Hi, next product: a corded robotic pool cleaner for people with their own pool, up to 15 × 7 m and 3 m deep. It has to do the floor, the walls and the waterline on its own. We sell online only, about 20,000 a year, so every unit travels by courier and comes back the same way if it annoys someone. With 40 mm of foam all round it must fit a carton 700 × 650 × 500 mm inside, and survive an 800 mm drop in it. The cable and power box get a tray of their own. The two complaints we know from this market are knotted cables and filters that are a pain to empty. Think of a seventy-year-old at the poolside with no tools. Wearing parts should be changeable at home with one cross-head screwdriver.

Targets: at most 12.5 kg without cable, 13 m/min or better, at least 14 m³/h of water through a 50 micron filter, and room for 1.5 kg of wet debris. It must pass over drain covers that stand 10 mm proud. People will lift it out full of water by the handle, and some will haul it up by the cable, so allow 200 N either way. It lives in chlorinated water and sun, sealed to IP68. The power box is fixed: 29 V DC, 180 W, and 270 W for 5 s. So is the cable: 18 m, floating, 11 mm thick.

Factory cost should stay under €250, because the shop price is €900. Our maker is a plastics moulder. Their tools can have side slides, but no collapsing or unscrewing cores, and assembly is by hand with screwdrivers.

## Design

**What the pool and the courier ask for**

Three load cases govern the structure. Lifting by the handle puts 200 N on it, so 100 N on each side. Hauling by the cable puts 200 N on one point beside the outlet. A clogged filter sees the pump's suction, for which I allow 10 kPa. Climbing asks for something else: the robot must weigh almost nothing under water and still press itself against the wall.

**Two motors drive four corners**

Each end of the robot has a roller in two halves, and all four halves should drive, so that it climbs in either direction. A gearmotor at each half would do it, but a gearmotor with its shaft weighs 0.9 kg. Two more would take the robot from 11 to 12.8 kg, over the limit. Instead one gearmotor on each side drives a toothed TPU track round both end wheels. Different speeds on the two sides steer it.

The gearmotor gives 2 N·m at 80 rpm. A 14-tooth pulley and 21-tooth end wheels turn the rollers at 53 rpm, and on a 45 mm radius that is 15 m/min. The track can push with 2 × 21/14 / 0.045 = 67 N on each side. Drag at 0.25 m/s is about 0.5 × 1000 × 0.25² × 1.2 × 0.12 m² = 4.5 N, so torque is ample and grip sets the limit. The rollers therefore carry soft fins and a ring of open-cell sponge, which soaks full and grips wet tile.

The track is drawn 1.2 mm into its wheels, which stretches it by 1%, and there is no tensioner. The pulley runs in a plastic bushing inboard and on a sealed stainless 6902 bearing outboard. A floating 5/16 inch hexagon pin passes torque only, so the track's pull stays off the motor shaft.

**A brush that outruns the floor**

The left pulley also drives a 26-tooth gear and a 10-tooth pinion on the centre brush. That gives 112 rpm at a 30.5 mm radius, or 21 m/min, two fifths faster than the robot moves. The brush scrubs without a third drive motor. The price is that it stops whenever the left track stops.

**Filters that lift out of the top**

A bag under the body would be simple, but emptying it means turning over 11 kg of wet robot. I put the pump in the middle and a filter box in front of and behind it, each under its own lid. A sprung latch opens the lid, the box lifts out by its grip, and its side panels unclip by finger tabs.

Between its panels each box has about 240 × 160 × 30 mm, or 1.1 litres, for 0.75 kg of wet debris. The pleated 50 micron medium adds up to about 0.35 m² in both boxes. Water enters through two floor slots, each under a rubber flap that falls shut when the pump stops. A hood with a lip seal round each box makes the pump draw nearly all its water through the filters.

At 10 kPa a panel carries 0.038 m² × 10,000 = 380 N. Four upright ribs, 15 mm deep, take it. Each sees about 76 × 160/8 = 1,500 N·mm, which is some 23 MPa counting the rib alone; ABS yields at about 40.

**Pump and power**

The impeller is 66 mm across. Its blades advance 56 mm a turn, so at 2,800 rpm it would move 31 m³/h without slip or back pressure. I expect about half, 16 m³/h. That leaves the 68 mm duct at 1.2 m/s and presses the robot down with 4.4 kg/s × 1.2 = 5 N.

The pump takes 0.28 N·m × 293 rad/s = 82 W at the shaft and the tracks 17 W each. The sum of 116 W needs 64% overall efficiency from the 180 W supply.

**One dry box**

All three motors and a single control board share one glass-filled PP box. Separate housings would need sealed leads between them. The bottom cover closes on a 3 mm nitrile cord, squeezed by 23%, and water pressure pushes the cover onto it. Each shaft has two lip seals. The pump motor's brass nose stands in the stream and carries its heat away, so the pump must not run long in air. The gearmotors and the board shed theirs mainly through the plastic, so how hot the box gets must be worked out before release.

**Floats in a folding handle**

Motors in the body and foam high above them keep the robot upright. The handle holds two floats, and four foam blocks at the sides trim the rest. I estimate that it sinks with about 6 N. The handle can be set straight or diagonal. On a wall the handle swings upward, and the diagonal setting then moves the lift off centre, which should make the robot creep along the waterline.

A fixed handle would stand 493 mm high, or 573 mm with foam, and miss the carton. This one turns on two acetal pins until it lies on a lid. Without collapsing cores a closed float cannot be moulded in one piece, so each is a deep cup with a welded cap.

Each handle pin bears under a ledge in the blue side cheek. The weakest place is the 31 mm bridge under the lock button. With its ends taken as fixed, 100 × 31/8 = 390 N·mm on about 21 mm³ gives 18 MPa.

**A cable that neither knots nor pulls out**

A bought swivel in the cable lets the twist out. A toothed clamp grips the jacket under the top strip, so a haul should not reach the sealed plug. The strip passes the 200 N to the cheeks, with about 21 MPa in its two ribs beside the cable. A ribbed TPE sleeve guards the bend.

**Making it for the price**

At 20,000 a year nearly everything is injection moulded. The robot repeats itself when turned half round, so one tool makes both lids, one both cheeks and one both side panels, and one set makes all four roller halves. If the ends were mirrored instead, the filter box, whose inlet is off centre, would need two tools.

The covers and the handle, which stand in the sun, are ASA, and the shaded chassis is cheaper ABS. Wheels and gears are acetal. The rollers run in plain plastic bearings, and ball bearings are kept for the pulleys and the brush. Housings and covers use one size of thread-forming screw, 3.9 mm, in two lengths.

**Building and opening it**

The motor unit is closed first and screwed into the chassis, and the hood goes over it. The cheeks and top strip are joined and lowered on as a saddle. Then come the cable, filters, handle and lids. The brush and rollers enter from below. The side drives go on last, and each side panel traps its wheel retainer, bushes and foam blocks.

Four screws free a side panel. The wheel retainer and guide wheels then pull off, and the track after them. The finned mats button onto their tubes. The sponge rings are closed and go on over the mats from the end, so changing a ring or a mat means taking out a roller pair, with both tracks off, and pulling off the end wheel.

**Check against the brief**

What this list asks for the walls before release is not yet in the model: it still has the wide outlet and the present foam.

- Pool of 15 × 7 × 3 m: met by the cable. From the middle of a long side the far corner is 10.3 m away and 3 m down, within 18 m.
- Carton: met. Folded, the robot takes about 520 × 475 × 375 mm including the cable's bend, or 600 × 555 × 455 mm with foam, inside 700 × 650 × 500 mm. The tray for the cable and power box is still to be drawn.
- 800 mm drop: to be tested. If the foam stops it in 20 mm, that is 40 g. The 3 kg of motors alone then load each of the box's four feet with about 300 N.
- Mass: met, 11 kg against 12.5 kg.
- Speed: met, 15 m/min by gearing where 13 is asked.
- Flow of 14 m³/h: to be tested, with the outlet narrowed as the walls require.
- 50 micron: met for the water that passes the medium. A little slips past it, through two 3 mm air vents over the brush and the gaps round the drive pins and the pump's duct.
- 1.5 kg of debris: met by volume, 2.2 litres. A clogged panel may bow by about 6 mm, and its clips must hold then: to be tested.
- Drain covers: met. The lowest fixed parts, the centre supports of the rollers, clear the floor by 12 mm, and the teeth of the brush pinion clear it by 11.6 mm. This is why the gear above the pinion has 26 teeth. With 27 the brush would sit 3 mm lower, and a 10 mm cover that passes under its left end could touch the pinion, 8.6 mm above the floor.
- Walls and waterline: missed until the outlet and the foam are resized, then to be tested, and the main risk. Climbing takes about 10 N and the jet presses with only 5 N, so suction under the floor must add grip. On the jet alone the sponge would need a friction coefficient of 2, so before release the outlet must narrow for a faster jet and foam must carry more of the 6 N. Both have to be sized from the sponge's measured grip, and flow may suffer.
- 200 N by handle or cable: to be tested. The cheeks and the top strip see only about 20 MPa, but the handle frame, the clamp's hold on the jacket and the screw joints are not proved.
- IP68 at 3 m: to be tested, with wear of the shaft seals in gritty water.
- Supply: continuous load met if efficiency reaches 64%. The peak needs 184 W at the shafts out of 270 W. Both to be tested.
- Knotted cable: the swivel answers it; to be tested in use.
- Emptying without tools: met, by latch, grip and finger tabs. Whether a seventy-year-old can lift the tabs isn't shown; their force has to be worked out. A box put back the wrong way round stands on a peg, 9 mm high at one end and 6 mm high at its grip. The lid could still close over it, and the water would miss the filter, so each lid has a rib that passes 2 mm over the grip of a seated box. It meets a raised grip 4 mm too early, and the latch cannot catch.
- Wearing parts with one screwdriver: met for the tracks and the centre brush, which is changed whole. Not shown for the finned mats and sponge rings, which are a long job: the end wheel is pressed into its tube, and its fit must let go by hand. Missed for the shaft seals, which need a workshop. Question to the buyer, to be answered before release: is that acceptable?
- Chlorine and sun: ASA is chosen for the sun. Chlorine attacks acetal, though, and the gears, wheels and handle pins are made of it: ageing to be tested, and another plastic chosen if they crack.
- Cost: not costed, so the €250 stays open until parts, tools and labour are priced. The half-turn symmetry, plain bearings, shared screws and ABS chassis serve it.
- Hand assembly with screwdrivers: missed. The float caps and the halves of the cable float are welded, the filter medium and brush ends glued, and two lock nuts in the motor box need a spanner. The maker must agree to that, or these joints must change. He must also confirm that side slides suffice for every tool.

design.py (build123d, millimetres) builds the pieces and their assembly, and ends with product, the parts list, where each made piece names the folder of its shop programs. Its other words: bodies: what moves as one, the first standing still; joins: how the copies of a body hold; joints: a tree, each at 0 in the pose drawn; stops: copies that meet at the end of a range; couples: gears, screws, belts and cables; followers: pushed along until they touch; rolls: how it runs on the floor; springs: their two ends; cables: drawn only; order: each copy with the way it comes from, and how far; show: about six seconds of the product at work; along: threaded on before the wire is fixed; in_place: wound, tied or threaded where it sits; limbs: a latch, tab or flap that bends as part of its piece; yearly: how many are made in a year; spec: the ratings, loads, sizes and flows of such a product; drives: what moves each axis; tools: tool points with their payload. Part 1 of 3:

FILE: design.py
"""Corded, tracked robotic pool cleaner. x runs across it, y from front to rear, z up.
The robot repeats itself turned half round about z: pieces that come in pairs are drawn for the +x side or the +y end."""
import math
from functools import cache

from build123d import *


# The rear and the right side repeat the front and the left side

# Mouldings
DRAFT = 0.6
WALL = 3.0
SKIN = 2.5
PILOT = 3.0  # for thread-forming screws 3.9
CLEAR = 4.3
HEAD_ROOM = 8.2
BOSS = 8.0

# Running gear
AXLE_Y, AXLE_Z = 175, 45
ROLLER_R = 45
TRACK_X, TRACK_WIDTH, TRACK_TEETH = 174, 22, 92
BAND, COG_HEIGHT, LUG_HEIGHT = 3, 3, 6
WHEEL_R, WHEEL_TEETH = 36, 21
WHEEL_FLANGE_X, WHEEL_FLANGE_R = 161, 38
STUB = 12
TUBE_X, TUBE_D, TUBE_FLANGE_R = 6, 50, 31
SLEEVE_X, SLEEVE_END, SLEEVE_WALL = 8.8, 156, 2.2
BLADE_SLIT = 1.5  # wide enough for a fin of steel
STUDS, STUD_D, STUD_HEAD = (17, 35, 53, 71, 89, 135, 149), 4, 6.5  # button the sleeve to its tube
TRACK_BITE = 1.2  # drawn so far into its wheels, which stretches it by 1%
RING_X, RING_WIDTH, RING_BORE = 100, 27, 51
DRIVE_Z = 143
GUIDE_Y, GUIDE_Z, GUIDE_R = 63, 126, 25
GUIDE_POST = 25
PULLEY_R = 23.5  # under the track
MODULE, PULLEY_TEETH, GEAR_TEETH, PINION_TEETH = 3, 14, 26, 10  # one more tooth on the gear would lower the brush by 3
GEAR_X, GEAR_WIDTH, GEAR_POST = 164.5, 8, 16
GEAR_HUB_END = GEAR_X + 21
GEAR_Z = DRIVE_Z - MODULE * (PULLEY_TEETH + GEAR_TEETH) / 2
BRUSH_Z = GEAR_Z - MODULE * (GEAR_TEETH + PINION_TEETH) / 2
BRUSH_TUBE, BRUSH_HALF, BRUSH_BEARING_X, BRUSH_CAP_Y = 20, 141, 150, 19
BRUSH_BEARING = (15, 24, 5)  # 6802
BRUSH_ROWS, BRUSH_BITE, BRUSH_HEXAGON = 8, 1.5, 11  # its blades reach so far under the tracks
HEXAGON = 7.938  # 5/16 inch bar
PIN_X, PIN_LENGTH, PIN_GROOVE = 136.5, 52.5, 48.5
PIN_END_R, PIN_CHAMFER, PIN_GROOVE_D, PIN_GROOVE_WIDTH = 3.6, 1.4, 6.4, 1.5
PULLEY_BEARING_X, PULLEY_HUB, PULLEY_SOCKET = 191.5, 16, 16
RETAINER_X, RETAINER_RELIEF = 199.5, 0.4

# Chassis
TUB_X, TUB_Y, FLOOR_Z, DECK_Z = 160, 125.2, 16, 96
ARM_Y, ARM_X, ARM_FACE = 135.4, 199, 202
SIDE_TOP = 176
POST_END = 180  # where the side panel's bosses bear
INTAKE_X, INTAKE_LENGTH, INTAKE_WIDTH, INTAKE_SHIFT = -55, 120, 18, 3
DRAIN_X, DRAIN_Y, DRAIN_D = 92, 82, 64
SIDE_FLOAT_Y, SIDE_FLOAT_Z = 74, 46
CHEEK_SCREWS = [(s * y, z) for y, z in ((62, 158), (96, 110)) for s in (-1, 1)]
BUMPER_SCREW_Y, BUMPER_SCREW_X = 135, (-90, -58, 58, 90)
SUPPORT_FOOT = 4

# Side panels
PANEL_X, PANEL_RIM, PANEL_SKIRT = 210, 197.4, 167.7
ARM_SCREW_Y = 126
PANEL_SCREWS = [(s * y, z) for y, z in ((GUIDE_Y, GUIDE_Z), (ARM_SCREW_Y, AXLE_Z)) for s in (-1, 1)]
PANEL_ROWS = [  # x, inset of the room, drop of the room, half outline
    (210, 0.4, 2.5, [(17, 164, 30), (68, 141, 22), (82, 90, 45), (120, 60, 50), (176, 50, 8), (176, 29, 6)]),
    (207.6, 1.0, 2.3, [(19, 173, 32), (76, 150, 25), (91, 95, 36), (121, 69, 42), (200, 63, 20), (200, 24, 12)]),
    (204, 2.0, 1.4, [(21, 183, 34), (86, 159, 28), (101, 101, 26), (122, 77, 30), (209, 72, 29), (209, 20, 18)]),
    (199, 2.5, 0.4, [(22, 187, 36), (92, 163, 30), (107, 105, 18), (122, 82, 22), (213, 76, 33), (213, 17, 20)]),
    (195, 2.6, 0.0, [(22, 188, 36), (94, 164, 30), (109, 106, 18), (123, 84, 22), (214, 77, 33), (214, 16, 20)])]
PANEL_FOOT = [(22, 189, 36), (96, 165, 30), (113, 100, 18), (128, 85, 22), (215, 78, 33), (215, 15, 20)]
PANEL_BAND_X, PANEL_BAND = 177, 2  # the skirt steps out before it meets the cheek
PANEL_NOTCH_Z = 104

# Top strip, outlet and side cheeks
STRIP_Y, STRIP_END, COVER_X = 40, 150, 59
STRIP_ROOF = [(COVER_X - 20, 277.5), (138, 265), (STRIP_END + 2, 253)]
STRIP_DECK_Z, CATCH_X, CATCH_Y = 245, 27, 55
STRIP_SCREW_X, STRIP_SCREW_Y = 128, 34
GRILLE_Z, GRILLE_R, DUCT_Z, DUCT_FOOT = 282, 33, 218, 196.9
GRILLE_RINGS = [(8, 19.5, 6, 0), (21.7, 26.3, 6, 30), (28.5, 32.5, 8, 22.5)]  # radii, number of openings, angle of the first
COVER_SCREW, COVER_SEAT_Z = (-54, 8), 259
CABLE_X, CABLE_D, RELIEF_Z, RELIEF_HEIGHT = 64, 11, 276, 55
CLAMP_Y, CLAMP_Z, CLAMP_HEIGHT, CLAMP_THICK, CLAMP_GAP, CLAMP_SCREW_Y, CLAMP_SCREW_Z = 32, 255, 13.5, 4, 0.3, 10.8, 4.4
SOCKET_X, PLUG_REACH, PLUG_HEIGHT = 114, 17, 32
CHEEK_X, CHEEK_TOP, CHEEK_Y, CHEEK_PAD_X, CHEEK_END = 167.5, 251, 48.5, 170.3, 122
CHEEK_ARCH = [(82, 98), (82, 136), (70, 146), (36, 150), (22, 171)]  # over the wheels
LOCK_X, LOCK_TRAVEL, BUTTON_Y, LOCK_FOOT_Z, LOCK_SEAT_Z, LOCK_SPRING_X = 161, 8.2, 15, 203, 181, 155
BUTTON_Z, BUTTON_TOP, LEDGE_X, LEDGE_Z = 248, 256.5, 172, 238

# Lids
LID_ROWS = [  # z, front, corner (x, y), side (x, y)
    (90, 146, 146, 143, 170, 135), (109, 163, 148, 156, 172, 141), (128, 170, 148, 158, 173, 130),
    (160, 172, 148, 149, 173.5, 115), (190, 165, 147, 134, 173, 97), (215, 153, 145, 120, 168, 76),
    (240, 138, 139, 104, 159, 56), (258, 123, 132, 89, 150, 43), (280, 92, 118, 62, 134, 24)]
LID_ROOF = [  # y, channel (half width, z), ridge (x, z), z at the shoulder
    (30, 45, 264.7, 58, 275.5, 265.5), (60, 47, 264.1, 60.5, 274, 263.5), (85, 50, 263.5, 64, 271, 260),
    (110, 56, 261.5, 70, 265, 254), (140, 64, 255, 78, 256.5, 245), (185, 76, 240, 90, 241, 228)]
LID_EDGE = [(141, 98), (124, 128), (108, 160), (93, 187), (66, 204), (51.5, 227), (49.5, 252), (40.3, 254)]
LID_LIP_X, LID_LIP_Z = 137, 109
LID_WALL, LID_STEP = 3.4, 1.0
LID_SMILE = [(58, 171), (105, 184), (147, 205), (185, 180)]
LID_SEAM = [(70, 197), (108, 213), (146, 206)]
HINGE_Y, HINGE_Z, HINGE_PIN, LEAF_X, LEAF_Y, LEAF_SCREW_Z = 156, 119, 5, 60, 148, (142, 160)
LATCH_X, LATCH_Y, LATCH_FRONT, LATCH_TRAVEL, LATCH_POST_Z, LATCH_SEAT_Y = 29, 56, 76, 6, 252.5, 98
LATCH_TOP, HOOK_X, HOOK_Z = 267.3, 19, STRIP_DECK_Z - 0.3
BUMPER_X, BUMPER_Y, BUMPER_Z, BUMPER_TOP, BUMPER_BACK, LUG_Y = 168, 192, 86, 100, 129.7, 143

# Handle, drawn about its pivot axis
PIVOT_Z, PIVOT_D, HANDLE_SKEW, HANDLE_LEAN = 225, 18, -9.3, -7.5
NOTCH_Y = -(LOCK_X + 1.6) * math.tan(math.radians(HANDLE_SKEW))
LEG_X, LEG_SEAM, LEG_FACE, LEG_Y, LEG_FOOT = 192, 206, 218, 12, -17
SLOT_R = PIVOT_D / 2 + 0.2
COLLAR_X, COLLAR_D = 177, 23.4
SHANK_D, SHANK_FLATS, SHANK_PLAY, SHANK_END = 14.8, 12.8, 0.3, 194.5  # of the pivot pin
LEG_SCREW_Z, LEG_SCREW_X = 163, 209.5
GRIP_Y, GRIP_Z, GRIP_HEIGHT = 14, 196, 35
FLOAT_X, FLOAT_SEAM, FLOAT_TOP = 72, 187, 268
FLOAT_START = FLOAT_X + 4.7
FLOAT_VENTS = [(FLOAT_SEAM - 14, y) for y in (-10, 10)]
FLOAT_TRAVEL = LEG_FACE - 2.3 - FLOAT_SEAM  # until its lugs meet the leg cover
DETENT_X, DETENT_Y, DETENT_Z, DETENT_RISE = 178, 4, 176.9, 1.7
DETENTS = [DETENT_X - k * FLOAT_TRAVEL / 2 for k in range(3)]
CORE_END = 166  # of the foam in a float
RAIL_Y, RAIL_Z = 48.5, 256.3
TROUGH = [(11, 173), (62, 226, 30), (53, 259)]
TROUGH_ROOT = 1.8  # its walls thicken inward toward the keel
FLOAT = [(6.7, 177.2, 3), (58.7, 226.8, 26.8), (52, 251, 4), (24, FLOAT_TOP, 70)]

# Filters
FILTER_X, FILTER_Y, FILTER_Z, FILTER_HEIGHT, FILTER_DEPTH = 125, 85, 30, 170, 48
FILTER_RIBS, FILTER_PLAY, MOUTH_GAP = (-122, 36, 122), 0.8, 3.2
FRAME_DEPTH, FRAME_BAYS, FRAME_ROWS, PLEATS = 9, 5, 4, 7  # pleats in each bay
FRAME_RIB, FRAME_RIB_DEPTH, FRAME_RIB_RAMP = 2, 15, 30
FRAME_HOOK_X, FRAME_HOOK_Y, FRAME_HOOK_DROP = 75, 19, 2.6
TIE_Z, TIE_WIDTH = (58, 112), 5
LOOP_X, LOOP_WIDTH, LOOP_LEG, LOOP_THICK, LOOP_LUG, LOOP_ROOT = (100, -72), 14, 4, 2.2, 1.8, 8
FLAP_STUD_Y, FLAP_STUD_X, FLAP_HINGE_Y, FLAP_OPEN = -11.5, (-50, 0, 50), -8, 70

# Suction hood
HOOD_Z, RIDGE_Z, RIDGE_X, RIDGE_Y = 193.5, 226, (-85, 47), 53
HOOD_FOOT, HOOD_TOP = [(156.9, 124.8, 3), (153.9, 129.3, 3)], [(147, 104, 3), (130.9, 128.2, 3)]  # one corner
HOOD_SCREWS = [(sx * 141, sy * 135) for sx in (-1, 1) for sy in (-1, 1)]
HOOD_RIB_Y = (-95, -42, 42, 95)

# Motor unit
BOX_X, BOX_Y, BOX_Z, BOX_WALL, BOX_ROOF, BOX_CROWN = 137, 41, 78, 3.5, 190, 196.5
BOX_SCREWS = [(x, s * 46.5) for x in (-125, -75, -25, 25, 75, 125) for s in (-1, 1)] + [(s * 142.5, y) for s in (-1, 1) for y in (-31, 31)]
BOX_FEET = [(sx * 138, sy * 58) for sx in (-1, 1) for sy in (-1, 1)]
GROOVE_DEPTH, GASKET_INSET, BOX_COVER_Z = 2.3, 1.45, 72.5
MOTOR_BOLTS, MOTOR_SEAT_X, GEARMOTOR_X, PUMP_Z = 18, 137.2, 132.2, BOX_CROWN - BOX_WALL
GEARMOTOR_SHAFT, GEARMOTOR_SPIGOT = 16, 3
BOLTS = [(u * MOTOR_BOLTS, v * MOTOR_BOLTS) for u in (-1, 1) for v in (-1, 1)]
SEAL_X, SEAL_Z = GEARMOTOR_X + GEARMOTOR_SPIGOT, PUMP_Z + 2
SCREW_SEAL_DEPTH = 0.75  # for an O-ring 4 x 1
NOSE_NECK, NOSE_FLATS, NOSE_THREAD, NOSE_LENGTH, NOSE_FLANGE = 30, 27.5, 27, 17, 4  # M27 x 1.5
SOCKET_FLATS = 18.6  # M20 x 1.5
SPRUE_X = 29
IMPELLER_Z, IMPELLER_HUB, IMPELLER_R, BLADE_SPAN, BLADE_RISE = 216, 22, 33, 96, 15
BOARD_Z, BOARD_LENGTH, BOARD_WIDTH, BOARD_THICK = 85, 220, 62, 1.6
BOARD_PLUGS = {"supply": (70, 24), "right phases": (92, -10), "right sensors": (92, 10), "left phases": (-92, 10), "left sensors": (-92, -10),
               "pump phases": (23, -8), "pump sensors": (23, 12)}
PLUG_PITCH = {"right": 2.5, "left": 2.5, "pump": 3.96}  # JST XH and VH
BOARD_HOLES = [(x, y) for x in (-105, -35, 35, 105) for y in (-26, 26)]

# Springs
LOCK_SPRING = dict(wire=0.8, outer=8, active_coils=9, free_length=29, fitted_length=LOCK_FOOT_Z - LOCK_SEAT_Z)
LATCH_SPRING = dict(wire=0.9, outer=11.5, active_coils=6, free_length=31, fitted_length=LATCH_SEAT_Y - LATCH_FRONT)

# Cable fittings on the floor
BUOY_AT, BUOY_TURN, BUOY_D, BUOY_LENGTH = (-77, 460), 3, 46, 62
SWIVEL_AT, SWIVEL_D, SWIVEL_LENGTH = (120, 462), 28, 110

SLOPE = math.tan(math.radians(DRAFT))
CHEEK_SEAT_DROP = (CHEEK_X - WALL - STRIP_SCREW_X) * SLOPE  # what the draft takes off the cheek under the strip's screws
CUT = Mode.SUBTRACT


# ---------------------------------------------------------------- sketches and features
def across(along, at=0.0):
    """The sketch plane square to an axis. Sketch coordinates are (y, z), (x, z) or (x, y)."""
    return {"x": Plane.YZ.offset(at), "y": Plane.XZ.offset(-at), "z": Plane.XY.offset(at)}[along]


def mirrored(half):
    """A whole outline from the corners of its right half."""
    return list(half) + [(-c[0], *c[1:]) for c in reversed(half) if c[0]]


def rect(u0, u1, v0, v1, radius=0):
    return [(u0, v0, radius), (u1, v0, radius), (u1, v1, radius), (u0, v1, radius)]


def corners_of(corners):
    """Each corner with its radius and the directions to the one before and the one after."""
    points = [Vector(*c[:2]) for c in corners]
    for k, (p, c) in enumerate(zip(points, corners)):
        yield p, c[2] if len(c) > 2 else 0, (points[k - 1] - p).normalized(), (points[(k + 1) % len(points)] - p).normalized()


def inset(corners, by):
    """The outline moved inward, with its radii kept concentric."""
    sense = math.copysign(1, sum(a[0] * b[1] - b[0] * a[1] for a, b in zip(corners, corners[1:] + corners[:1])))
    moved = []
    for p, radius, back, on in corners_of(corners):
        n0, n1 = Vector(back.Y, -back.X) * sense, Vector(-on.Y, on.X) * sense
        q = p + (n0 + n1) * (by / (1 + n0.dot(n1)))
        moved.append((q.X, q.Y, radius and max(radius - by * math.copysign(1, n0.dot(on)), 0.3)))
    return moved


def sketch(corners):
    """A face from corners (u, v) or (u, v, radius)."""
    bends, edges = [], []
    for p, radius, back, on in corners_of(corners):
        half = math.radians(back.get_angle(on)) / 2
        leg = radius / math.tan(half)
        bends.append((p + back * leg, p + (back + on).normalized() * (radius / math.sin(half) - radius) if radius else None, p + on * leg))
    for (start, middle, end), following in zip(bends, bends[1:] + bends[:1]):
        if middle is not None:
            edges.append(Edge.make_three_point_arc(start, middle, end))
        if (following[0] - end).length > 1e-5:
            edges.append(Edge.make_line(end, following[0]))
    return Face(Wire(edges))


def lofted(rows, along="z", ruled=True):
    """A loft through (place on the axis, outline) rows."""
    return loft([across(along, at) * (c if isinstance(c, Face) else sketch(c)) for at, c in rows], ruled=ruled, clean=False, mode=Mode.PRIVATE).solid()


def pad(corners, start, end, along="z", draft=DRAFT):
    """An outline extruded from start to end; it narrows on the way by the draft."""
    if draft:
        return lofted([(start, corners), (end, inset(corners, abs(end - start) * math.tan(math.radians(draft))))], along)
    face = corners if isinstance(corners, Face) else sketch(corners)
    return extrude(across(along, start) * face, end - start, dir=across(along, 1).origin, mode=Mode.PRIVATE).solid()


def turned(profile, along="z", at=(0, 0)):
    """A (radius, height) profile revolved about an axis through a sketch point."""
    solid = revolve(Plane.XZ * sketch(profile), Axis.Z, mode=Mode.PRIVATE).solid()
    return Plane(across(along).from_local_coords(tuple(at)), x_dir=across(along).x_dir, z_dir=across(along, 1).origin) * solid


def post(d, start, end, along="z", at=(0, 0), draft=DRAFT, lead=0):
    """A round boss or core pin of diameter d at its start; lead chamfers its end."""
    r, way = d / 2 - abs(end - start) * math.tan(math.radians(draft)), math.copysign(lead, end - start)
    return turned([(0, start), (d / 2, start), *([(r, end - way), (r - lead, end)] if lead else [(r, end)]), (0, end)], along, at)


def hole(d, mouth, floor, along="z", at=(0, 0), lead=0.4, draft=0):
    """A hole with a lead-in at its mouth."""
    r, way = d / 2 - abs(floor - mouth) * math.tan(math.radians(draft)), math.copysign(lead, floor - mouth)
    return turned([(0, mouth), (d / 2 + lead, mouth), (d / 2, mouth + way), (r, floor), (0, floor)], along, at)


def pilot(mouth, floor, along="z", at=(0, 0)):
    """The cored hole for a thread-forming screw."""
    return hole(PILOT + 0.1, mouth, floor, along, at, 0.3, 0.55)


def ring(bore, d, start, end, along="z", at=(0, 0)):
    return turned(rect(bore / 2, d / 2, start, end), along, at)


def block(x0, x1, y0, y1, z0, z1):
    return pad(rect(x0, x1, y0, y1), z0, z1, draft=0)


def polar(r, degrees):
    return r * math.cos(math.radians(degrees)), r * math.sin(math.radians(degrees))


def sector(r0, r1, span, web):
    """An opening between two radii and two spokes, about the +u axis."""
    half = [span / 2 - math.degrees(math.asin(web / 2 / r)) for r in (r0, r1)]
    inner, outer = (Edge.make_three_point_arc(polar(r, -a), (r, 0), polar(r, a)) for r, a in zip((r0, r1), half))
    return Face(Wire([inner, Edge.make_line(inner @ 1, outer @ 1), outer, Edge.make_line(outer @ 0, inner @ 0)]))


def both(shape, plane=Plane.YZ):
    return [shape, shape.mirror(plane)]


def pair(shape):
    return [shape, shape.rotate(Axis.Z, 180)]


# ---------------------------------------------------------------- lids
def lid_dome(depth):
    """The lid's front, chamfers and sides, so far under the surface."""
    rows = []
    for k, (z, front, cx, cy, sx, sy) in enumerate(LID_ROWS):
        low, high = LID_ROWS[max(k - 1, 0)], LID_ROWS[min(k + 1, len(LID_ROWS) - 1)]
        lean = math.atan2(low[1] - high[1], high[0] - low[0])
        plan = mirrored([(sx + 3, -10), (sx, sy, 12), (cx, cy, 10), (62, front, 160)])
        rows.append((z - depth * math.sin(lean), inset(plan, depth * math.cos(lean))))
    return lofted(rows, ruled=False)


def lid_roof(depth):
    """The lid's top with its finger channel, so far under the surface."""
    half = lambda x0, z0, x1, z1, z2: [(190, 70), (190, z2 - 22), (138, z2, 24), (x1, z1, 5), (x0, z0, 5)]
    return lofted([(y, inset(mirrored(half(*row)), depth)) for y, *row in LID_ROOF], "y", ruled=False)


def lid_trim():
    """All that lies behind and under the lid's rim."""
    behind = pad([(230, LID_EDGE[0][1]), *LID_EDGE, (LID_EDGE[-1][0], 330), (-20, 330), (-20, 50), (230, 50)], -230, 230, "x", 0)
    return [behind, pad(mirrored([(LID_LIP_X + 9, 90), (LID_LIP_X, LID_LIP_Z)]), 100, 230, "y", 0)]


def lid_notch():
    return pad(rect(-LATCH_X - 0.7, LATCH_X + 0.7, 259, 280), 30, LATCH_FRONT + LATCH_TRAVEL, "y")


def make_filter_lid():
    leaf_screws = [(s * LEAF_X, z) for s in (-1, 1) for z in LEAF_SCREW_Z]
    with BuildPart() as panels:  # the brow above the smile and the chin under it lie one step deeper
        add(pad(mirrored([*LID_SMILE, (185, 300)]), 0, 200, "y", 0))
        add(pad(mirrored([(128, 100), (112, 128), (56, 166)]), 100, 200, "y", 0))
        add(lid_dome(LID_STEP), mode=CUT)
    with BuildPart() as seam:
        add(pad([(-x, z) for x, z in LID_SEAM[::-1]] + LID_SEAM + [(x, z - 1.3) for x, z in LID_SEAM[::-1]] + [(-x, z - 1.3) for x, z in LID_SEAM], 100, 200, "y", 0))
        add(lid_dome(LID_STEP + 0.7), mode=CUT)
    with BuildPart() as room:
        add(lid_dome(LID_WALL))
        add(lid_roof(SKIN), mode=Mode.INTERSECT)
        add([post(BOSS, LEAF_Y + 3.5, 180, "y", at, -DRAFT) for at in leaf_screws], mode=CUT)
        add(post(7.4, LATCH_FRONT - SKIN, 140, "y", (0, LATCH_POST_Z), -0.52), mode=CUT)  # latch post
        add(pad(rect(-7, 7, LATCH_POST_Z - 0.7, LATCH_POST_Z + 0.7), LATCH_SEAT_Y, 140, "y", -DRAFT), mode=CUT)  # spring seat
        add(pad(rect(-36.7, -35.3, FILTER_Z + FILTER_HEIGHT + 36, 280), 70, 145, "y", -DRAFT), mode=CUT)  # rib that meets the grip of a filter put in the wrong way round
    with BuildPart() as lid:
        add(lid_dome(0))
        add(panels.part, mode=CUT)
        add(seam.part, mode=CUT)
        add(lid_roof(0), mode=Mode.INTERSECT)
        add(room.part, mode=CUT)
        add([*lid_trim(), lid_notch()], mode=CUT)
        add([pilot(LEAF_Y + 3.5, LEAF_Y + 19, "y", at) for at in leaf_screws], mode=CUT)
        add(pilot(LATCH_FRONT - SKIN, LATCH_FRONT + 30, "y", (0, LATCH_POST_Z)), mode=CUT)
    return lid.part


def latch_hollows():
    """The sunk top, the inside, and the finger recess."""
    return [pad(rect(-LATCH_X + 2, LATCH_X - 2, LATCH_TOP - 1.3, 270), LATCH_Y, LATCH_FRONT + 2, "y"),
            pad(mirrored([(HOOK_X, 230), (HOOK_X, HOOK_Z), (LATCH_X - 2.3, HOOK_Z), (LATCH_X - 2.3, 264.2)]), LATCH_Y, LATCH_FRONT - SKIN, "y"),
            pad(rect(-LATCH_X + 2.6, LATCH_X - 2.6, 260, 270), LATCH_Y, LATCH_Y + 8, "y")]


def make_lid_latch():
    """Slides on the edges of the lid's notch; its two hooks catch under the top strip."""
    with BuildPart() as latch:
        add(pad(mirrored([(LATCH_X, HOOK_Z - 3.2), (LATCH_X, 258.6), (LATCH_X + 3, 258.6), (LATCH_X + 3, 261), (LATCH_X, 261), (LATCH_X, 264.4),
                          (LATCH_X + 3, 264.4), (LATCH_X + 3, LATCH_TOP)]), LATCH_Y, LATCH_FRONT, "y"))
        add(pad(mirrored([(LATCH_X + 2.7, LATCH_FRONT - 1), (LATCH_X + 2.4, LATCH_FRONT + LATCH_TRAVEL + 1, 6)]), 264.65, LATCH_TOP - 0.25, draft=0))
        add(latch_hollows(), mode=CUT)
        add(both(lofted([(LATCH_Y, rect(HOOK_X, LATCH_X, HOOK_Z - 3.2, HOOK_Z)), (CATCH_Y - 4.5, rect(HOOK_X + 0.2, LATCH_X - 0.2, HOOK_Z - 1.1, HOOK_Z - 0.1))], "y")))
        add(hole(8.2, LATCH_FRONT, LATCH_FRONT - SKIN, "y", (0, LATCH_POST_Z), 0.2), mode=CUT)
    return latch.part


def make_hinge_leaf():
    with BuildPart() as leaf:
        add(pad([(LEAF_Y, 168), (LEAF_Y, 129), (HINGE_Y - 1.3, HINGE_Z - 1.3), (HINGE_Y + 1.3, HINGE_Z + 1.3), (LEAF_Y + 3.5, 130.6), (LEAF_Y + 3.5, 168)], -7, 7, "x", 0))
        rib = [(LEAF_Y + 1, 167), (LEAF_Y - 6.5, 148), (LEAF_Y - 6.5, 132), (HINGE_Y - 7, HINGE_Z + 1), (HINGE_Y - 1, HINGE_Z - 1), (LEAF_Y + 1, 130)]
        add(both(pad(rib, 0, 7, "x", 0) & pad(rect(4.2, 6.95, 100, 180), HINGE_Y, LEAF_Y - 7, "y")))
        add([post(HINGE_PIN, 0, s * 14, "x", (HINGE_Y, HINGE_Z), 0, 0.6) for s in (-1, 1)])
        add([hole(CLEAR, LEAF_Y, LEAF_Y + 3.5, "y", (0, z)) for z in LEAF_SCREW_Z], mode=CUT)
    return leaf.part


def hinge_lug_width():
    return pad(rect(LEAF_X + 7.2, LEAF_X + 12, 100, 200), DECK_Z - 1, 140)


def bumper_hollows():
    """What leaves a plate with a lip in front and a tapering one at each end."""
    return [pad(mirrored([(BUMPER_X - SKIN, 110), (BUMPER_X - SKIN, BUMPER_Y - 4, 1)]), BUMPER_Z, DECK_Z, draft=1.5),
            block(-BUMPER_X + 2.7, BUMPER_X - 2.7, 180, 260, 80, 90), pad([(150, DECK_Z - 0.5), (160, DECK_Z - 0.5), (186, BUMPER_Z), (150, 80)], -180, 180, "x", 0)]


def make_bumper_strip():
    """Covers the roller and carries the lid's hinge."""
    top = BUMPER_TOP
    with BuildPart() as lug:
        add(pad([(BUMPER_BACK + 0.6, top - 1), (LUG_Y, top - 1), (LUG_Y + 0.4, HINGE_Z + 2), (HINGE_Y - 4, HINGE_Z - 2), (HINGE_Y, HINGE_Z), (HINGE_Y, HINGE_Z + 5),
                 (LUG_Y, HINGE_Z + 16), (BUMPER_BACK + 1.2, HINGE_Z + 16)], 60, 80, "x", 0))
        add(post(11, 60, 80, "x", (HINGE_Y, HINGE_Z), 0))
        add(hinge_lug_width(), mode=Mode.INTERSECT)
        add(post(HINGE_PIN + 0.4, 60, 80, "x", (HINGE_Y, HINGE_Z), 0), mode=CUT)
    with BuildPart() as strip:
        plan = mirrored([(132, BUMPER_BACK, 2), (132, 158, 2), (BUMPER_X, 158, 2), (BUMPER_X, BUMPER_Y, 3)])
        add(pad(plan, BUMPER_Z, top, draft=1.5))
        add(bumper_hollows(), mode=CUT)
        add(both(hinge_lug_width() & block(0, 100, LUG_Y, HINGE_Y + 5.8, DECK_Z - 1, top + 1)), mode=CUT)
        add(both(lug.part.solid()))
        add([post(BOSS, top, top + 12, at=(x, BUMPER_SCREW_Y)) for x in (0, *BUMPER_SCREW_X)])
        add(both(pad(rect(BUMPER_SCREW_X[2], BUMPER_SCREW_X[3], BUMPER_SCREW_Y + 1.5, BUMPER_SCREW_Y + 4.5), top, top + 11)))  # ties each lug to its screws
        add([pilot(DECK_Z, top + 12, at=(x, BUMPER_SCREW_Y)) for x in (0, *BUMPER_SCREW_X)], mode=CUT)
    return strip.part


# ---------------------------------------------------------------- side panels
def panel_body(share):
    """The side panel as a solid, that share of its wall under the surface."""
    rows = [(x - drop * share, inset(mirrored(half), by * share)) for x, by, drop, half in PANEL_ROWS]
    skirt = [(x - share, inset(mirrored(PANEL_FOOT), PANEL_ROWS[-1][1] * share - out))
             for x, out in ((PANEL_BAND_X, 0), (PANEL_BAND_X - PANEL_BAND, PANEL_BAND), (PANEL_SKIRT, PANEL_BAND + 0.4))]
    return lofted(rows, "x", ruled=False).fuse(lofted([rows[-1], *skirt], "x"))


def panel_notch():
    """Under the hump, the panel leaves the track's ends open."""
    return pad([(PANEL_RIM, -40), (PANEL_RIM, PANEL_NOTCH_Z), (120, PANEL_NOTCH_Z + 3), (120, -40)], -270, 270, "y", 0)


def make_side_panel():
    face = PANEL_X - 2.2
    with BuildPart() as panel:
        add(panel_body(0))
        add(panel_body(1), mode=CUT)
        add(panel_notch(), mode=CUT)
        add([post(12.2, face, POST_END, "x", at, lead=0.5) for at in PANEL_SCREWS])
        add([pad(rect(s * GUIDE_Y - 0.9, s * GUIDE_Y + 0.9, GUIDE_Z - 13, GUIDE_Z + 12), face, RETAINER_X + SKIN, "x") for s in (-1, 1)])  # hold the retainer
        add([pad(rect(s * (AXLE_Y - 9) - 0.9, s * (AXLE_Y - 9) + 0.9, AXLE_Z - 7, AXLE_Z + 5), face, ARM_FACE + 2.1, "x") for s in (-1, 1)])  # hold the axle bushes
        add([pad(rect(s * SIDE_FLOAT_Y - 0.9, s * SIDE_FLOAT_Y + 0.9, 32, 60), face, ARM_X + 0.2, "x") for s in (-1, 1)])  # hold the side floats
        add(turned([(8.05, face), (10.05, face), (9.85, GEAR_HUB_END + 7.6), (8.25, GEAR_HUB_END + 7.6)], "x", (0, GEAR_Z)))  # holds the gear ring
        add([hole(HEAD_ROOM + 0.2, PANEL_X, POST_END + SKIN, "x", at, draft=DRAFT) for at in PANEL_SCREWS], mode=CUT)
        add([post(CLEAR, POST_END, POST_END + SKIN, "x", at, 0) for at in PANEL_SCREWS], mode=CUT)
    return panel.part


# ---------------------------------------------------------------- top strip, outlet, cheeks
def strip_wings(depth):
    """Both wings of the top strip, so far under the surface. One has a tab for the cable, the other a notch for the cover's screw."""
    (sx, sy), low = COVER_SCREW, STRIP_DECK_Z - (depth > 0)
    plan = inset(rect(COVER_X, STRIP_END, -STRIP_Y, STRIP_Y, 3), depth)
    with BuildPart() as wings:
        add(both(pad(plan, low, 290)))
        add(post(2 * (12.3 + depth), low, 290, at=(sx - 3, sy), draft=-DRAFT), mode=CUT)
        add(pad(inset(mirrored([(STRIP_END + 2, 200), *STRIP_ROOF[::-1]]), depth), -50, 50, "y", 0), mode=Mode.INTERSECT)
        add(post(2 * (17.5 - depth), low, RELIEF_Z - depth, at=(CABLE_X, 0)))
    return wings.part


def strip_clearance():
    """The wings' ends stand on the cheeks."""
    return both(block(STRIP_SCREW_X - 8, 200, -STRIP_Y - 60, STRIP_Y + 60, 200, CHEEK_TOP))


def cable_slot():
    """With the outlet cover off, the lead slides out sideways with its clamp."""
    under, lintel = RELIEF_Z - SKIN, CLAMP_Z + CLAMP_HEIGHT + 0.1
    return [pad(rect(COVER_X - 0.6, CABLE_X, -CLAMP_Y - 0.7, CLAMP_Y + 0.7), STRIP_DECK_Z, lintel),
            lofted([(STRIP_DECK_Z, rect(30, CABLE_X - 2, -18.3, 18.3)), (lintel, rect(30, CABLE_X - 2.3, -18, 18))]),
            pad(rect(30, CABLE_X - 3, -13, 13), lintel, under), block(30, CABLE_X, -9.5, 9.5, under, RELIEF_Z + 1)]


def make_top_strip():
    screws = [(sx * STRIP_SCREW_X, sy * STRIP_SCREW_Y) for sx in (-1, 1) for sy in (-1, 1)]
    edge, seat = STRIP_Y + 0.6, CHEEK_TOP - CHEEK_SEAT_DROP
    deck = [(72, edge, 0), (COVER_X, edge, 0), (CATCH_X + 3, CATCH_Y - 3, 0), (CATCH_X, CATCH_Y, 0)]
    with BuildPart() as strip:
        add(pad(mirrored([(x, -y, r) for x, y, r in deck[::-1]] + deck), STRIP_DECK_Z, STRIP_DECK_Z + WALL, draft=0))
        add(both(pad([(CATCH_Y + 1, STRIP_DECK_Z), (CATCH_Y + 1, STRIP_DECK_Z + 4), (CATCH_Y - 3, STRIP_DECK_Z + 4)], -40, 40, "x", 0), Plane.XZ), mode=CUT)  # ramps for the latches
        add(strip_wings(0))
        add(strip_wings(SKIN), mode=CUT)
        add(strip_clearance(), mode=CUT)
        add(both(lofted([(STRIP_DECK_Z, rect(-92, 92, STRIP_Y - 2.4, STRIP_Y + 0.5)), (RIDGE_Z + 2, rect(-66, 66, STRIP_Y - 2.2, STRIP_Y + 0.3))]), Plane.XZ))  # ribs
        add([post(BOSS, 264.5, seat, at=at) for at in screws])
        add(both(pad(rect(CABLE_X + 1.2, CABLE_X + 3, 17, STRIP_Y - 1.5), RELIEF_Z - 3.5, CLAMP_Z + CLAMP_HEIGHT + 0.1), Plane.XZ))  # take the cable's pull from its clamp
        add(post(BOSS, STRIP_DECK_Z + 1, COVER_SEAT_Z - SKIN, at=COVER_SCREW))
        add([pilot(seat, 263.4, at=at) for at in screws], mode=CUT)
        add(pilot(COVER_SEAT_Z - SKIN, STRIP_DECK_Z, at=COVER_SCREW), mode=CUT)
        add(hole(2 * GRILLE_R + 8, STRIP_DECK_Z + WALL, STRIP_DECK_Z), mode=CUT)
        add(hole(20, RELIEF_Z, RELIEF_Z - SKIN, at=(CABLE_X, 0)), mode=CUT)
        add(cable_slot(), mode=CUT)
    return strip.part


def cover_body(depth):
    """The outlet cover with its four finger scoops, so far under the surface."""
    (sx, sy), base, end = COVER_SCREW, STRIP_DECK_Z + WALL, COVER_X - 0.3
    quarter = lambda side, waist, nose: [(end - side, 39.6 - side, 3), (47, waist + 0.4, 8), (31, waist, 8), (21, nose, 22)]
    plan = lambda *sizes: inset(mirrored([(x, -y, r) for x, y, r in quarter(*sizes)[::-1]] + quarter(*sizes)), depth)
    crown = [(0, base - 5), (90, base - 5), (90, GRILLE_Z - 13), (GRILLE_R + 2, GRILLE_Z - 1.5, 60), (0, GRILLE_Z)]
    with BuildPart() as cover:
        add(lofted([(base - (depth > 0), plan(0, 38.4, 52)), (266, plan(0.25, 36.5, 44)), (GRILLE_Z + 1, plan(0.5, 26, 39))]))
        add(turned([(r, z - depth, *rest) for r, z, *rest in crown]), mode=Mode.INTERSECT)
        add(post(2 * (12 - depth), base - (depth > 0), 276.4 - depth, at=(sx - 3, sy)))
        add(post(2 * (17.8 + depth), base - 2, 290, at=(CABLE_X, 0), draft=-DRAFT), mode=CUT)
    return cover.part


def make_outlet_cover():
    """Grille and impeller duct. The duct's four legs centre it in the ring on the motor box."""
    bore, top = GRILLE_R + 1.2, GRILLE_Z - 4
    with BuildPart() as cover:
        add(cover_body(0))
        add(cover_body(SKIN), mode=CUT)
        add(turned([(bore + 0.22, DUCT_FOOT), (bore + 1.78, DUCT_FOOT), (bore + 2.65, top + 0.8), (bore - 0.65, top + 0.8)]))
        inlet = pad([polar(25, -38), polar(52, -38), polar(52, 38), polar(25, 38)], DUCT_FOOT - 1, DUCT_Z, draft=1)
        with PolarLocations(0, 4):
            add(inlet, mode=CUT)
        add(post(12.4, 275.5, COVER_SEAT_Z - SKIN, at=COVER_SCREW))
        add(hole(HEAD_ROOM + 0.2, 281, COVER_SEAT_Z, at=COVER_SCREW, draft=DRAFT), mode=CUT)
        add(post(CLEAR, COVER_SEAT_Z - SKIN, COVER_SEAT_Z, at=COVER_SCREW, draft=0), mode=CUT)
        for r0, r1, count, first in GRILLE_RINGS:
            opening = pad(sector(r0, r1, 360 / count, 2.2), top - 1, GRILLE_Z + 1, draft=0)
            with PolarLocations(0, count, start_angle=first):
                add(opening, mode=CUT)
        add(post(4, GRILLE_Z, GRILLE_Z - 0.7, draft=30), mode=CUT)  # dimple in the hub
    return cover.part


def button_notch():
    return pad(rect(-BUTTON_Y - 0.5, BUTTON_Y + 0.5, BUTTON_Z - LOCK_TRAVEL - 0.1, 260), CHEEK_X, STRIP_END + 0.3, "x")


def cheek_pockets():
    """Open downward: they slip over the chassis bosses."""
    return [pad(rect(y - 4.6, y + 4.6, z - 24, z + 4.6, 4.4), CHEEK_X - WALL, CHEEK_X, "x", 0) for y, z in CHEEK_SCREWS]


def make_side_cheek():
    """Closes the side between the lids, and holds the handle's pin in its slot. The ledge over the slot carries the lifted robot."""
    back = CHEEK_X - WALL
    edge = [(131, 98), (129, 112), (122.5, 128), (106.5, 160), (91.5, 186), (64.5, 203), (50, 226), (CHEEK_Y, CHEEK_TOP, 6)]
    outline = CHEEK_ARCH[::-1] + edge
    hood = rect(-CHEEK_Y + 0.1, CHEEK_Y - 0.1, 140, CHEEK_TOP - 0.01, 6)
    slot = NOTCH_Y + PIVOT_D / 2 + 1.6
    web = [(67, 147), (70, 146), (82, 136), (82, 114), (102, 114), (95, 143), (82, 160), (67, 163)]
    with BuildPart() as cheek:
        add(pad(mirrored(outline), back, CHEEK_X, "x", 0))
        add(pad(hood, back, CHEEK_END, "x"))  # runs on under the top strip
        add(pad(inset(hood, SKIN), CHEEK_END, back, "x"), mode=CUT)
        add(pad([(back, 130), (back, 150), (TUB_X + 0.4, 156), (TUB_X + 0.3, SIDE_TOP + 1), (STRIP_END - 4, 218), (STRIP_END - 8, 236), (CHEEK_END - 1, 236.3), (CHEEK_END - 1, 130)],
                -60, 60, "y", 0), mode=CUT)  # its sides run down past the slot as ribs
        add([pad(rect(s * STRIP_SCREW_Y - CLEAR / 2 - 0.1, s * STRIP_SCREW_Y + CLEAR / 2 + 0.1, 240, 260), CHEEK_END, STRIP_SCREW_X + 2.2, "x") for s in (-1, 1)], mode=CUT)
        add(pad(rect(-8, 8, LOCK_SEAT_Z - 2.7, LOCK_SEAT_Z + 0.1), back, LOCK_SPRING_X - 5, "x"))  # spring seat
        add(post(5.8, LOCK_SEAT_Z - 1, LOCK_SEAT_Z + 3, at=(LOCK_SPRING_X, 0), lead=0.8))
        add(block(back, CHEEK_X, -3.2, 3.2, LOCK_SEAT_Z + 0.1, LOCK_SEAT_Z + 3.5), mode=CUT)
        add([pad(rect(y - 7.4, y + 7.4, z - 9, z + 7.4, 4), CHEEK_X, CHEEK_PAD_X, "x", 0) for y, z in CHEEK_SCREWS])
        add(both(pad(web, CHEEK_X, CHEEK_X + 1.6, "x", 0), Plane.XZ))  # stiffens each leg between its screws
        add(cheek_pockets() + [post(CLEAR, CHEEK_X, CHEEK_PAD_X, "x", at, 0) for at in CHEEK_SCREWS], mode=CUT)
        add(pad(mirrored([(slot + 3, PIVOT_Z + 5), (slot + 1, LEDGE_Z, 7)]), CHEEK_X, LEDGE_X, "x"))
        add(pad(rect(-slot, slot, PIVOT_Z - SLOT_R, PIVOT_Z + SLOT_R, 9), back, LEDGE_X, "x", -DRAFT), mode=CUT)
        add(button_notch(), mode=CUT)
        add([block(CHEEK_X - 1.3, CHEEK_X, s * y - 1.7, s * y + 1.7, LEDGE_Z + 0.5, CHEEK_TOP - 3) for s in (-1, 1) for y in range(21, 45, 5)], mode=CUT)  # fluted band
    return cheek.part


def make_handle_lock():
    """Button and comb: three notches set the handle straight or diagonal."""
    face, notch = LOCK_X + 3.2, PIVOT_D / 2 + 0.6
    plate = [(18, 168), (32, 168), (45, 200), (45, BUTTON_Z - 0.3, 4), (BUTTON_Y - 3, BUTTON_Z - 0.3), (BUTTON_Y - 3, BUTTON_Z + 1)]
    button = rect(-BUTTON_Y, BUTTON_Y, BUTTON_Z, BUTTON_TOP, 2)
    with BuildPart() as lock:
        add(pad(mirrored([(18, LOCK_FOOT_Z - 0.1), *plate]), LOCK_X, face, "x", 0))
        add(pad(rect(-NOTCH_Y - notch - 0.6, NOTCH_Y + notch + 0.6, PIVOT_Z - 1, PIVOT_Z + 19, 1), LOCK_X, face, "x", 0), mode=CUT)
        add([pad([(y - notch, PIVOT_Z + 5), (y - notch, PIVOT_Z - 8.85, notch - 0.1), (y + notch, PIVOT_Z - 8.85, notch - 0.1), (y + notch, PIVOT_Z + 5)], LOCK_X, face, "x", 0)
             for y in (-NOTCH_Y, 0, NOTCH_Y)], mode=CUT)
        add([pad(button, LOCK_X, end, "x") for end in (STRIP_END + 0.7, CHEEK_X)])
        add(pad([(CHEEK_X - 1.5, BUTTON_Z), (CHEEK_X, BUTTON_Z), (CHEEK_X, BUTTON_Z + 1.5)], -BUTTON_Y, BUTTON_Y, "y", 0), mode=CUT)
        add(pad(inset(button, 2.2), STRIP_END + 0.7, CHEEK_X - SKIN, "x"), mode=CUT)
        add(pad(rect(-7, 7, LOCK_FOOT_Z - 0.1, LOCK_FOOT_Z + 2.8), LOCK_X, LOCK_SPRING_X - 5, "x"))  # spring seat
        add(post(5.8, LOCK_FOOT_Z + 1, LOCK_FOOT_Z - 3, at=(LOCK_SPRING_X, 0), lead=0.8))
    return lock.part


def make_strain_relief():
    """Drawn on the face of the top strip. The cable clamp also grips its skirt."""
    radius = lambda z: 12.2 - 3.2 * z / RELIEF_HEIGHT
    with BuildPart() as relief:
        add(turned([(CABLE_D / 2 + 0.2, -12), (7.1, -12), (7.5, -11.6), (7.5, -7), (10, -7), (12.5, -4), (12.5, -SKIN), (10, -SKIN), (10, 0), (16.5, 0), (16.5, 2.5, 1.5), (radius(5), 5, 2),
                    (radius(RELIEF_HEIGHT), RELIEF_HEIGHT, 1.5), (CABLE_D / 2, RELIEF_HEIGHT), (CABLE_D / 2, 5)]))
        for k, z in enumerate(range(7, 44, 6)):  # bending slots, each across the one before
            along, u = ("x", "y")[k % 2], 2.5
            add([pad(rect(s * u, s * 20, z, z + 3.2, 1), -20, 20, along, 0) for s in (-1, 1)], mode=CUT)
    return relief.part


def clamp_bore():
    """Two teeth bite the cable's jacket; above them is the seat of the strain relief's skirt."""
    r, step = CABLE_D / 2 - 0.2, CLAMP_HEIGHT - 4.8
    teeth = [(r - by, z + rise) for z in (2.4, 5.6) for by, rise in ((0, -0.7), (0.6, 0.3), (0, 0.7))]
    return turned([(0, 0), (r + 0.7, 0), (r, 0.7), *teeth, (r, step), (7.1, step), (7.1, CLAMP_HEIGHT), (0, CLAMP_HEIGHT)])


def make_cable_clamp():
    """Two of these are screwed together round the cable. Their ears bear under the top strip when the robot is hauled by it."""
    face, middle = CLAMP_GAP + CLAMP_THICK, CLAMP_SCREW_Z
    with BuildPart() as clamp:
        add(pad(mirrored([(15, 0, 3), (CLAMP_Y, 6, 2), (CLAMP_Y, CLAMP_HEIGHT, 1)]), CLAMP_GAP, face, "x"))
        add(turned([(0, 0.1), (7.9, 0.1), (7.9, CLAMP_HEIGHT - 5), (9.6, CLAMP_HEIGHT - 4.9), (9.6, CLAMP_HEIGHT - 0.1), (0, CLAMP_HEIGHT - 0.1)]) & block(CLAMP_GAP, 12, -12, 12, 0, CLAMP_HEIGHT))
        add(post(BOSS, face - 1, 13 - face, "x", (CLAMP_SCREW_Y, middle), lead=0.5))
        add([clamp_bore(), pilot(CLAMP_GAP, 13 - face, "x", (CLAMP_SCREW_Y, middle)), post(CLEAR, CLAMP_GAP, face, "x", (-CLAMP_SCREW_Y, middle), 0)], mode=CUT)
    return clamp.part


# ---------------------------------------------------------------- handle
def leg_outline():
    return [(LEG_SEAM + 12, LEG_FOOT), (LEG_SEAM + 12, 190), (140, 190), (140, 173.2), (LEG_X, 171.5, 36), (LEG_X - 1, LEG_FOOT, 7)]


def trough_room(depth):
    """The room for a float, which is open at the top. The gap at its end lets the grip flood."""
    (y0, z0, *_), (y1, z1, _) = TROUGH[-1], TROUGH[-2]
    higher = (y0 + (y0 - y1) * 0.6, z0 + (z0 - z1) * 0.6)
    keel = (TROUGH[0][0] - TROUGH_ROOT, TROUGH[0][1])
    end = FLOAT_START - 1.5
    rail = lofted([(x, rect(RAIL_Y - by, y0 + 5, RAIL_Z - by, z0 + 0.3 + by)) for x, by in ((LEG_SEAM, 0), (end, 1.2))], "x")
    stop = pad(rect(20, 23, 205, 222), end, FLOAT_START - 0.1, "x", 0)
    with BuildPart() as room:
        add(pad(inset(mirrored([keel, TROUGH[1], higher]), depth), LEG_SEAM, end, "x", 0.55))
        add(both(rail, Plane.XZ) + both(stop, Plane.XZ), mode=CUT)
    return room.part.solid()


def trough_notch():
    return pad(mirrored([(26, 229, 3), (54, 266)]), FLOAT_X + 5, FLOAT_X - 1, "x")


def leg_room():
    with BuildPart() as room:
        add(pad(inset(leg_outline(), 2.8), -LEG_Y, LEG_Y, "y", 0))
        add(pad(rect(-LEG_Y + 2.3, LEG_Y - 2.3, LEG_FOOT + 2.85, 172.8, 3), LEG_SEAM, 160, "x"), mode=Mode.INTERSECT)
    return room.part.solid()


def grip_flare(section, start, end, grow):
    """Where the grip blends into a trough."""
    return lofted([(start + (end - start) * t, inset(section, -grow * t ** 3)) for t in (0, 0.5, 0.8, 1)], "x", ruled=False)


def grip_bore():
    section, flare = rect(-GRIP_Y + SKIN, GRIP_Y - SKIN, GRIP_Z - GRIP_HEIGHT / 2 + 3.3, GRIP_Z + GRIP_HEIGHT / 2 - SKIN, 7), FLOAT_X - 3
    return lofted([(0, inset(section, flare * SLOPE)), (flare, section), (FLOAT_START - 1, inset(section, -2.8))], "x")


def pivot_shank(play, start, end):
    """Round, with two flats that hold the pin against its screw."""
    return post(SHANK_D + play, start, end, "x", draft=0) & block(start, end, -(SHANK_FLATS + play) / 2, (SHANK_FLATS + play) / 2, -SHANK_D, SHANK_D)


def detent_slot():
    return pad(rect(-DETENT_Y - 0.7, DETENT_Y + 0.7, 171, DETENT_Z + 1), LEG_SEAM, DETENT_X - 5, "x")


def pivot_bore():
    return pivot_shank(SHANK_PLAY, COLLAR_X, LEG_X + 4)


def make_handle_frame():
    """Grip, two float troughs and the inner halves of the legs."""
    grip = rect(-GRIP_Y, GRIP_Y, GRIP_Z - GRIP_HEIGHT / 2, GRIP_Z + GRIP_HEIGHT / 2, 9.5)
    with BuildPart() as side:
        leg = lofted([(y, inset(leg_outline(), by)) for y, by in ((0, 0), (7.5, 0.2), (10.6, 1.5), (LEG_Y, 4.2))], "y")
        add(both(leg, Plane.XZ))
        add(pad(mirrored([(0, TROUGH[0][1] - 0.2), *TROUGH]), FLOAT_X - 1, LEG_SEAM + 5, "x", 0))
        add(pad([(FLOAT_X, 0), (FLOAT_X + 1, 80), (LEG_SEAM, 80), (LEG_SEAM, -80), (FLOAT_X + 1, -80)], -40, 300, draft=0), mode=Mode.INTERSECT)
        add([pad(grip, 0, FLOAT_X - 9, "x", 0), grip_flare(grip, FLOAT_X - 9, FLOAT_X + 0.5, 4.5)])
        add(post(COLLAR_D, COLLAR_X, LEG_X + 1, "x", draft=0))
        add(both(pad(rect(COLLAR_X + 2.5, LEG_X - 2.5, -5, 5, 0.5), COLLAR_D / 2, COLLAR_D / 2 - 2, "y", 2), Plane.XZ), mode=CUT)  # recess over each flat
        add([trough_room(2.3), trough_notch(), leg_room(), grip_bore(), detent_slot()], mode=CUT)
        add(post(BOSS + 0.4, LEG_X - 14, LEG_SEAM, "x", (0, LEG_SCREW_Z)) & pad(inset(leg_outline(), 1.5), -LEG_Y, LEG_Y, "y", 0))
        add(pilot(LEG_SEAM, LEG_X - 8, "x", (0, LEG_SCREW_Z)), mode=CUT)
        add(pivot_bore(), mode=CUT)
    with BuildPart() as frame:
        add(both(side.part.solid()))
    return frame.part


def leg_cover_body(depth):
    outline = mirrored([(LEG_Y, LEG_FOOT, 6), (LEG_Y, 174.04), *TROUGH[1:]])
    if depth:
        outline = mirrored([(LEG_Y, LEG_FOOT, 6), (LEG_Y, 174.04), TROUGH[1], (50, 270)])
    side = [(190, -40), (LEG_FACE - 5, -40), (LEG_FACE - 5, 52), (LEG_FACE, 72), (LEG_FACE, 300), (190, 300)]
    return pad(inset(outline, depth), LEG_SEAM - (depth > 0), LEG_FACE, "x", 1) & pad(inset(side, depth), -80, 80, "y", 0)


def leg_drain():
    """Floods and drains the leg."""
    return pad(rect(-2, 2, LEG_FOOT - 1, LEG_FOOT + 3), LEG_SEAM, LEG_SEAM + 2.5, "x", 0)

def make_leg_cover():
    """The float slides out through its window. A leaf under the window clicks into the float's keel."""
    inner, room = LEG_FACE - 2.3, LEG_Y - 2.3
    keel, flank, shoulder = inset(mirrored(FLOAT), -0.4)[:3]
    window = mirrored([(keel[0] - 0.3, DETENT_Z - 0.45, keel[2]), flank, shoulder[:2], (RAIL_Y, 253.8), (RAIL_Y, FLOAT_TOP)])
    leaf = lofted([(x, rect(-DETENT_Y + by, DETENT_Y - by, DETENT_Z - 3.4 + by, DETENT_Z - 0.4 + by)) for x, by in ((inner + 0.5, 0), (DETENT_X - 3.5, 0.4))], "x")
    tooth = pad([(DETENT_X + u, DETENT_Z + v) for u, v in ((-3.2, -0.5), (3.2, -0.5), (1, DETENT_RISE), (-1, DETENT_RISE))], -2, 2, "y", 0)
    with BuildPart() as cover:
        add(leg_cover_body(0))
        add(leg_cover_body(2.3), mode=CUT)
        add(pad(window, inner - 0.1, LEG_FACE, "x", 0), mode=CUT)
        add([leaf, tooth])
        for z, face in ((0, LEG_FACE - 5), (LEG_SCREW_Z, LEG_FACE)):
            add(post(12.4, face - 1, LEG_SEAM, "x", (0, z)))
            add(hole(HEAD_ROOM, face, LEG_SCREW_X, "x", (0, z), draft=DRAFT), mode=CUT)
            add(post(CLEAR, LEG_SEAM, LEG_SCREW_X, "x", (0, z), 0), mode=CUT)
        for z, face in ((18, LEG_FACE - 5), (110, LEG_FACE)):  # cross ribs whose tongues locate it in the leg
            add(pad(rect(-room - 0.5, room + 0.5, z - 0.9, z + 0.9), face - 2, LEG_SEAM, "x"))
            add(lofted([(x, rect(-room + by, room - by, z - 0.8 + by / 10, z + 0.8 - by / 10)) for x, by in ((LEG_SEAM, 0.15), (LEG_SEAM - 2.5, 0.2), (LEG_SEAM - 4, 1))], "x"))
        add(leg_drain(), mode=CUT)
    return cover.part


def finger_dent(end, way, depth):
    """The dent in a float's end, grown by depth."""
    rows = ((end + way, 259, 12), (end - way * (17 + depth / 2), 259.5, 11), (end - way * (27 + depth), 266, 8))
    return lofted([(x, inset(mirrored([(y, z, 4), (y + 9, 278)]), -depth)) for x, z, y in rows], "x")


def float_section(depth):
    return inset(mirrored(FLOAT), depth)


def float_room(depth):
    return pad(float_section(depth), FLOAT_SEAM, FLOAT_START + depth, "x", 0.55) - finger_dent(FLOAT_START, -1, depth)


def keel_holes():
    """They take the detent's tooth; the first also floods and drains the float's end."""
    keel, half = FLOAT[0][1], lambda x: 2.4 - (FLOAT_SEAM - x) * math.tan(math.radians(0.55))  # both flanks bear, where the draft lifts the keel too
    return [block(x - half(x), x + half(x), -2.6, 2.6, keel - 3, keel + 3) for x in DETENTS]


def make_float_housing():
    """Slides in its trough, to one of three settings."""
    with BuildPart() as housing:
        add(pad(float_section(0), FLOAT_SEAM, FLOAT_START, "x", 0.55))
        add(both(pad(rect(45, 50.7, 250.5, RAIL_Z - 1), FLOAT_SEAM, FLOAT_SEAM - 8, "x"), Plane.XZ))  # stop lugs
        add([finger_dent(FLOAT_START, -1, 0), float_room(2)], mode=CUT)
        add([post(3.5, 275, 260, at=at, draft=0) for at in FLOAT_VENTS] + keel_holes(), mode=CUT)
    return housing.part


def make_float_cap():
    with BuildPart() as cap:
        add(lofted([(FLOAT_SEAM + 0.3, float_section(0)), (LEG_FACE - 1.2, float_section(0.3)), (LEG_FACE, float_section(1.5))], "x"))
        add(pad(float_section(2.05), FLOAT_SEAM + 0.3, FLOAT_SEAM - 4, "x"))  # welding spigot
        add(finger_dent(LEG_FACE, 1, 0), mode=CUT)
        add(pad(float_section(3.3), FLOAT_SEAM - 4, LEG_FACE - SKIN, "x") - finger_dent(LEG_FACE, 1, SKIN), mode=CUT)
    return cap.part


def make_float_core():
    """Ends short of the vents, so that the rest of the float floods."""
    with BuildPart() as core:
        add(pad(float_section(1.95 + (FLOAT_SEAM - CORE_END) * math.tan(math.radians(0.55))), CORE_END, FLOAT_START + 2.1, "x", 0.55))  # a light push fit in the housing
        add(finger_dent(FLOAT_START, -1, 2.5), mode=CUT)
    return core.part


def pivot_pin_hollow():
    return turned([(0, LOCK_X - 5), (6.3, LOCK_X - 5), (6, COLLAR_X - 3), (4.4, COLLAR_X - 3), (4.2, SHANK_END - 3), (0, SHANK_END - 3)], "x")


def make_pivot_pin():
    """Its screw draws the shoulder against the handle's collar, and the leg cover against the leg."""
    head, neck, r, end = LOCK_X - 3.4, LOCK_X - 0.4, PIVOT_D / 2 - 0.3, LEG_SEAM - 0.15
    with BuildPart() as pin:
        add(turned([(0, COLLAR_X), (SHANK_D / 2, COLLAR_X), (SHANK_D / 2, SHANK_END - 1.5), (SHANK_D / 2 - 1.5, SHANK_END), (4.5, SHANK_END), (4.5, end - 0.5), (4, end), (0, end)], "x"))
        add(pivot_shank(0, COLLAR_X, end), mode=Mode.INTERSECT)
        add(turned([(0, head), (12, head), (12, neck), (r, neck), (r, COLLAR_X), (0, COLLAR_X)], "x"))
        add([pivot_pin_hollow(), pilot(end, SHANK_END - 3, "x")], mode=CUT)
    return pin.part


def buoy_bore():
    """The halves pinch the cable's jacket."""
    return post(CABLE_D - 0.8, -BUOY_LENGTH, BUOY_LENGTH, "x", draft=0)


def make_buoy_half():
    """Half of the egg-shaped cable float; its axis is x."""
    def step(play, side):
        with BuildSketch() as band:
            Ellipse(BUOY_LENGTH / 2 - SKIN / 2 + play, BUOY_D / 2 - SKIN / 2 + play)
            Ellipse(BUOY_LENGTH / 2 - SKIN - play - 0.1, BUOY_D / 2 - SKIN - play - 0.1, mode=CUT)
            with Locations((0, side * BUOY_D / 2)):
                Rectangle(BUOY_LENGTH, BUOY_D - 2 * CABLE_D + 2 * play, mode=Mode.INTERSECT)
        return band.sketch

    tongue, rebate = step(-0.1, 1), step(0.1, -1)  # locate the halves for welding
    with BuildPart() as half:
        with BuildSketch():
            Ellipse(BUOY_LENGTH / 2, BUOY_D / 2)
            Ellipse(BUOY_LENGTH / 2 - SKIN, BUOY_D / 2 - SKIN, mode=CUT)
            split(bisect_by=Plane.XZ, keep=Keep.BOTTOM)
        revolve(axis=Axis.X, revolution_arc=180)
        extrude(tongue, 1.2, dir=(0, 0, -1))
        extrude(rebate, 1.4, dir=(0, 0, 1), mode=CUT)
        add(buoy_bore(), mode=CUT)
    return half.part


# ---------------------------------------------------------------- tracks and rollers
@cache
def track_path():
    """The band's middle line in (y, z), as edges, from the top of the pulley toward +y and all round."""
    pulley, guide, wheel = PULLEY_R + BAND / 2 - TRACK_BITE, -(GUIDE_R + LUG_HEIGHT + BAND / 2 - TRACK_BITE), WHEEL_R + BAND / 2
    end = AXLE_Y - TRACK_BITE
    wheels = [(Vector(y, z), r) for y, z, r in ((0, DRIVE_Z, pulley), (GUIDE_Y, GUIDE_Z, guide), (end, AXLE_Z, wheel), (-end, AXLE_Z, wheel), (-GUIDE_Y, GUIDE_Z, guide))]
    spans = []
    for (a, ra), (b, rb) in zip(wheels, wheels[1:] + wheels[:1]):
        way = (b - a).normalized()
        out = way.rotate(Axis.Z, math.degrees(math.acos((ra - rb) / (b - a).length)))
        spans.append((a + out * ra, b + out * rb))
    edges = []
    for before, (start, end) in zip(spans[-1:] + spans, spans):
        edges += [Edge.make_tangent_arc(before[1], before[1] - before[0], start), Edge.make_line(start, end)]
    return edges


@cache
def track_stations():
    """Place and heading of each inner tooth; the first stands on top of the pulley."""
    edges = track_path()
    length = sum(e.length for e in edges)
    stations = []
    for k in range(TRACK_TEETH):
        run = (edges[0].length / 2 + k * length / TRACK_TEETH) % length
        for edge in edges:
            if run <= edge.length:
                stations.append((edge @ (run / edge.length), edge % (run / edge.length)))
                break
            run -= edge.length
    return stations
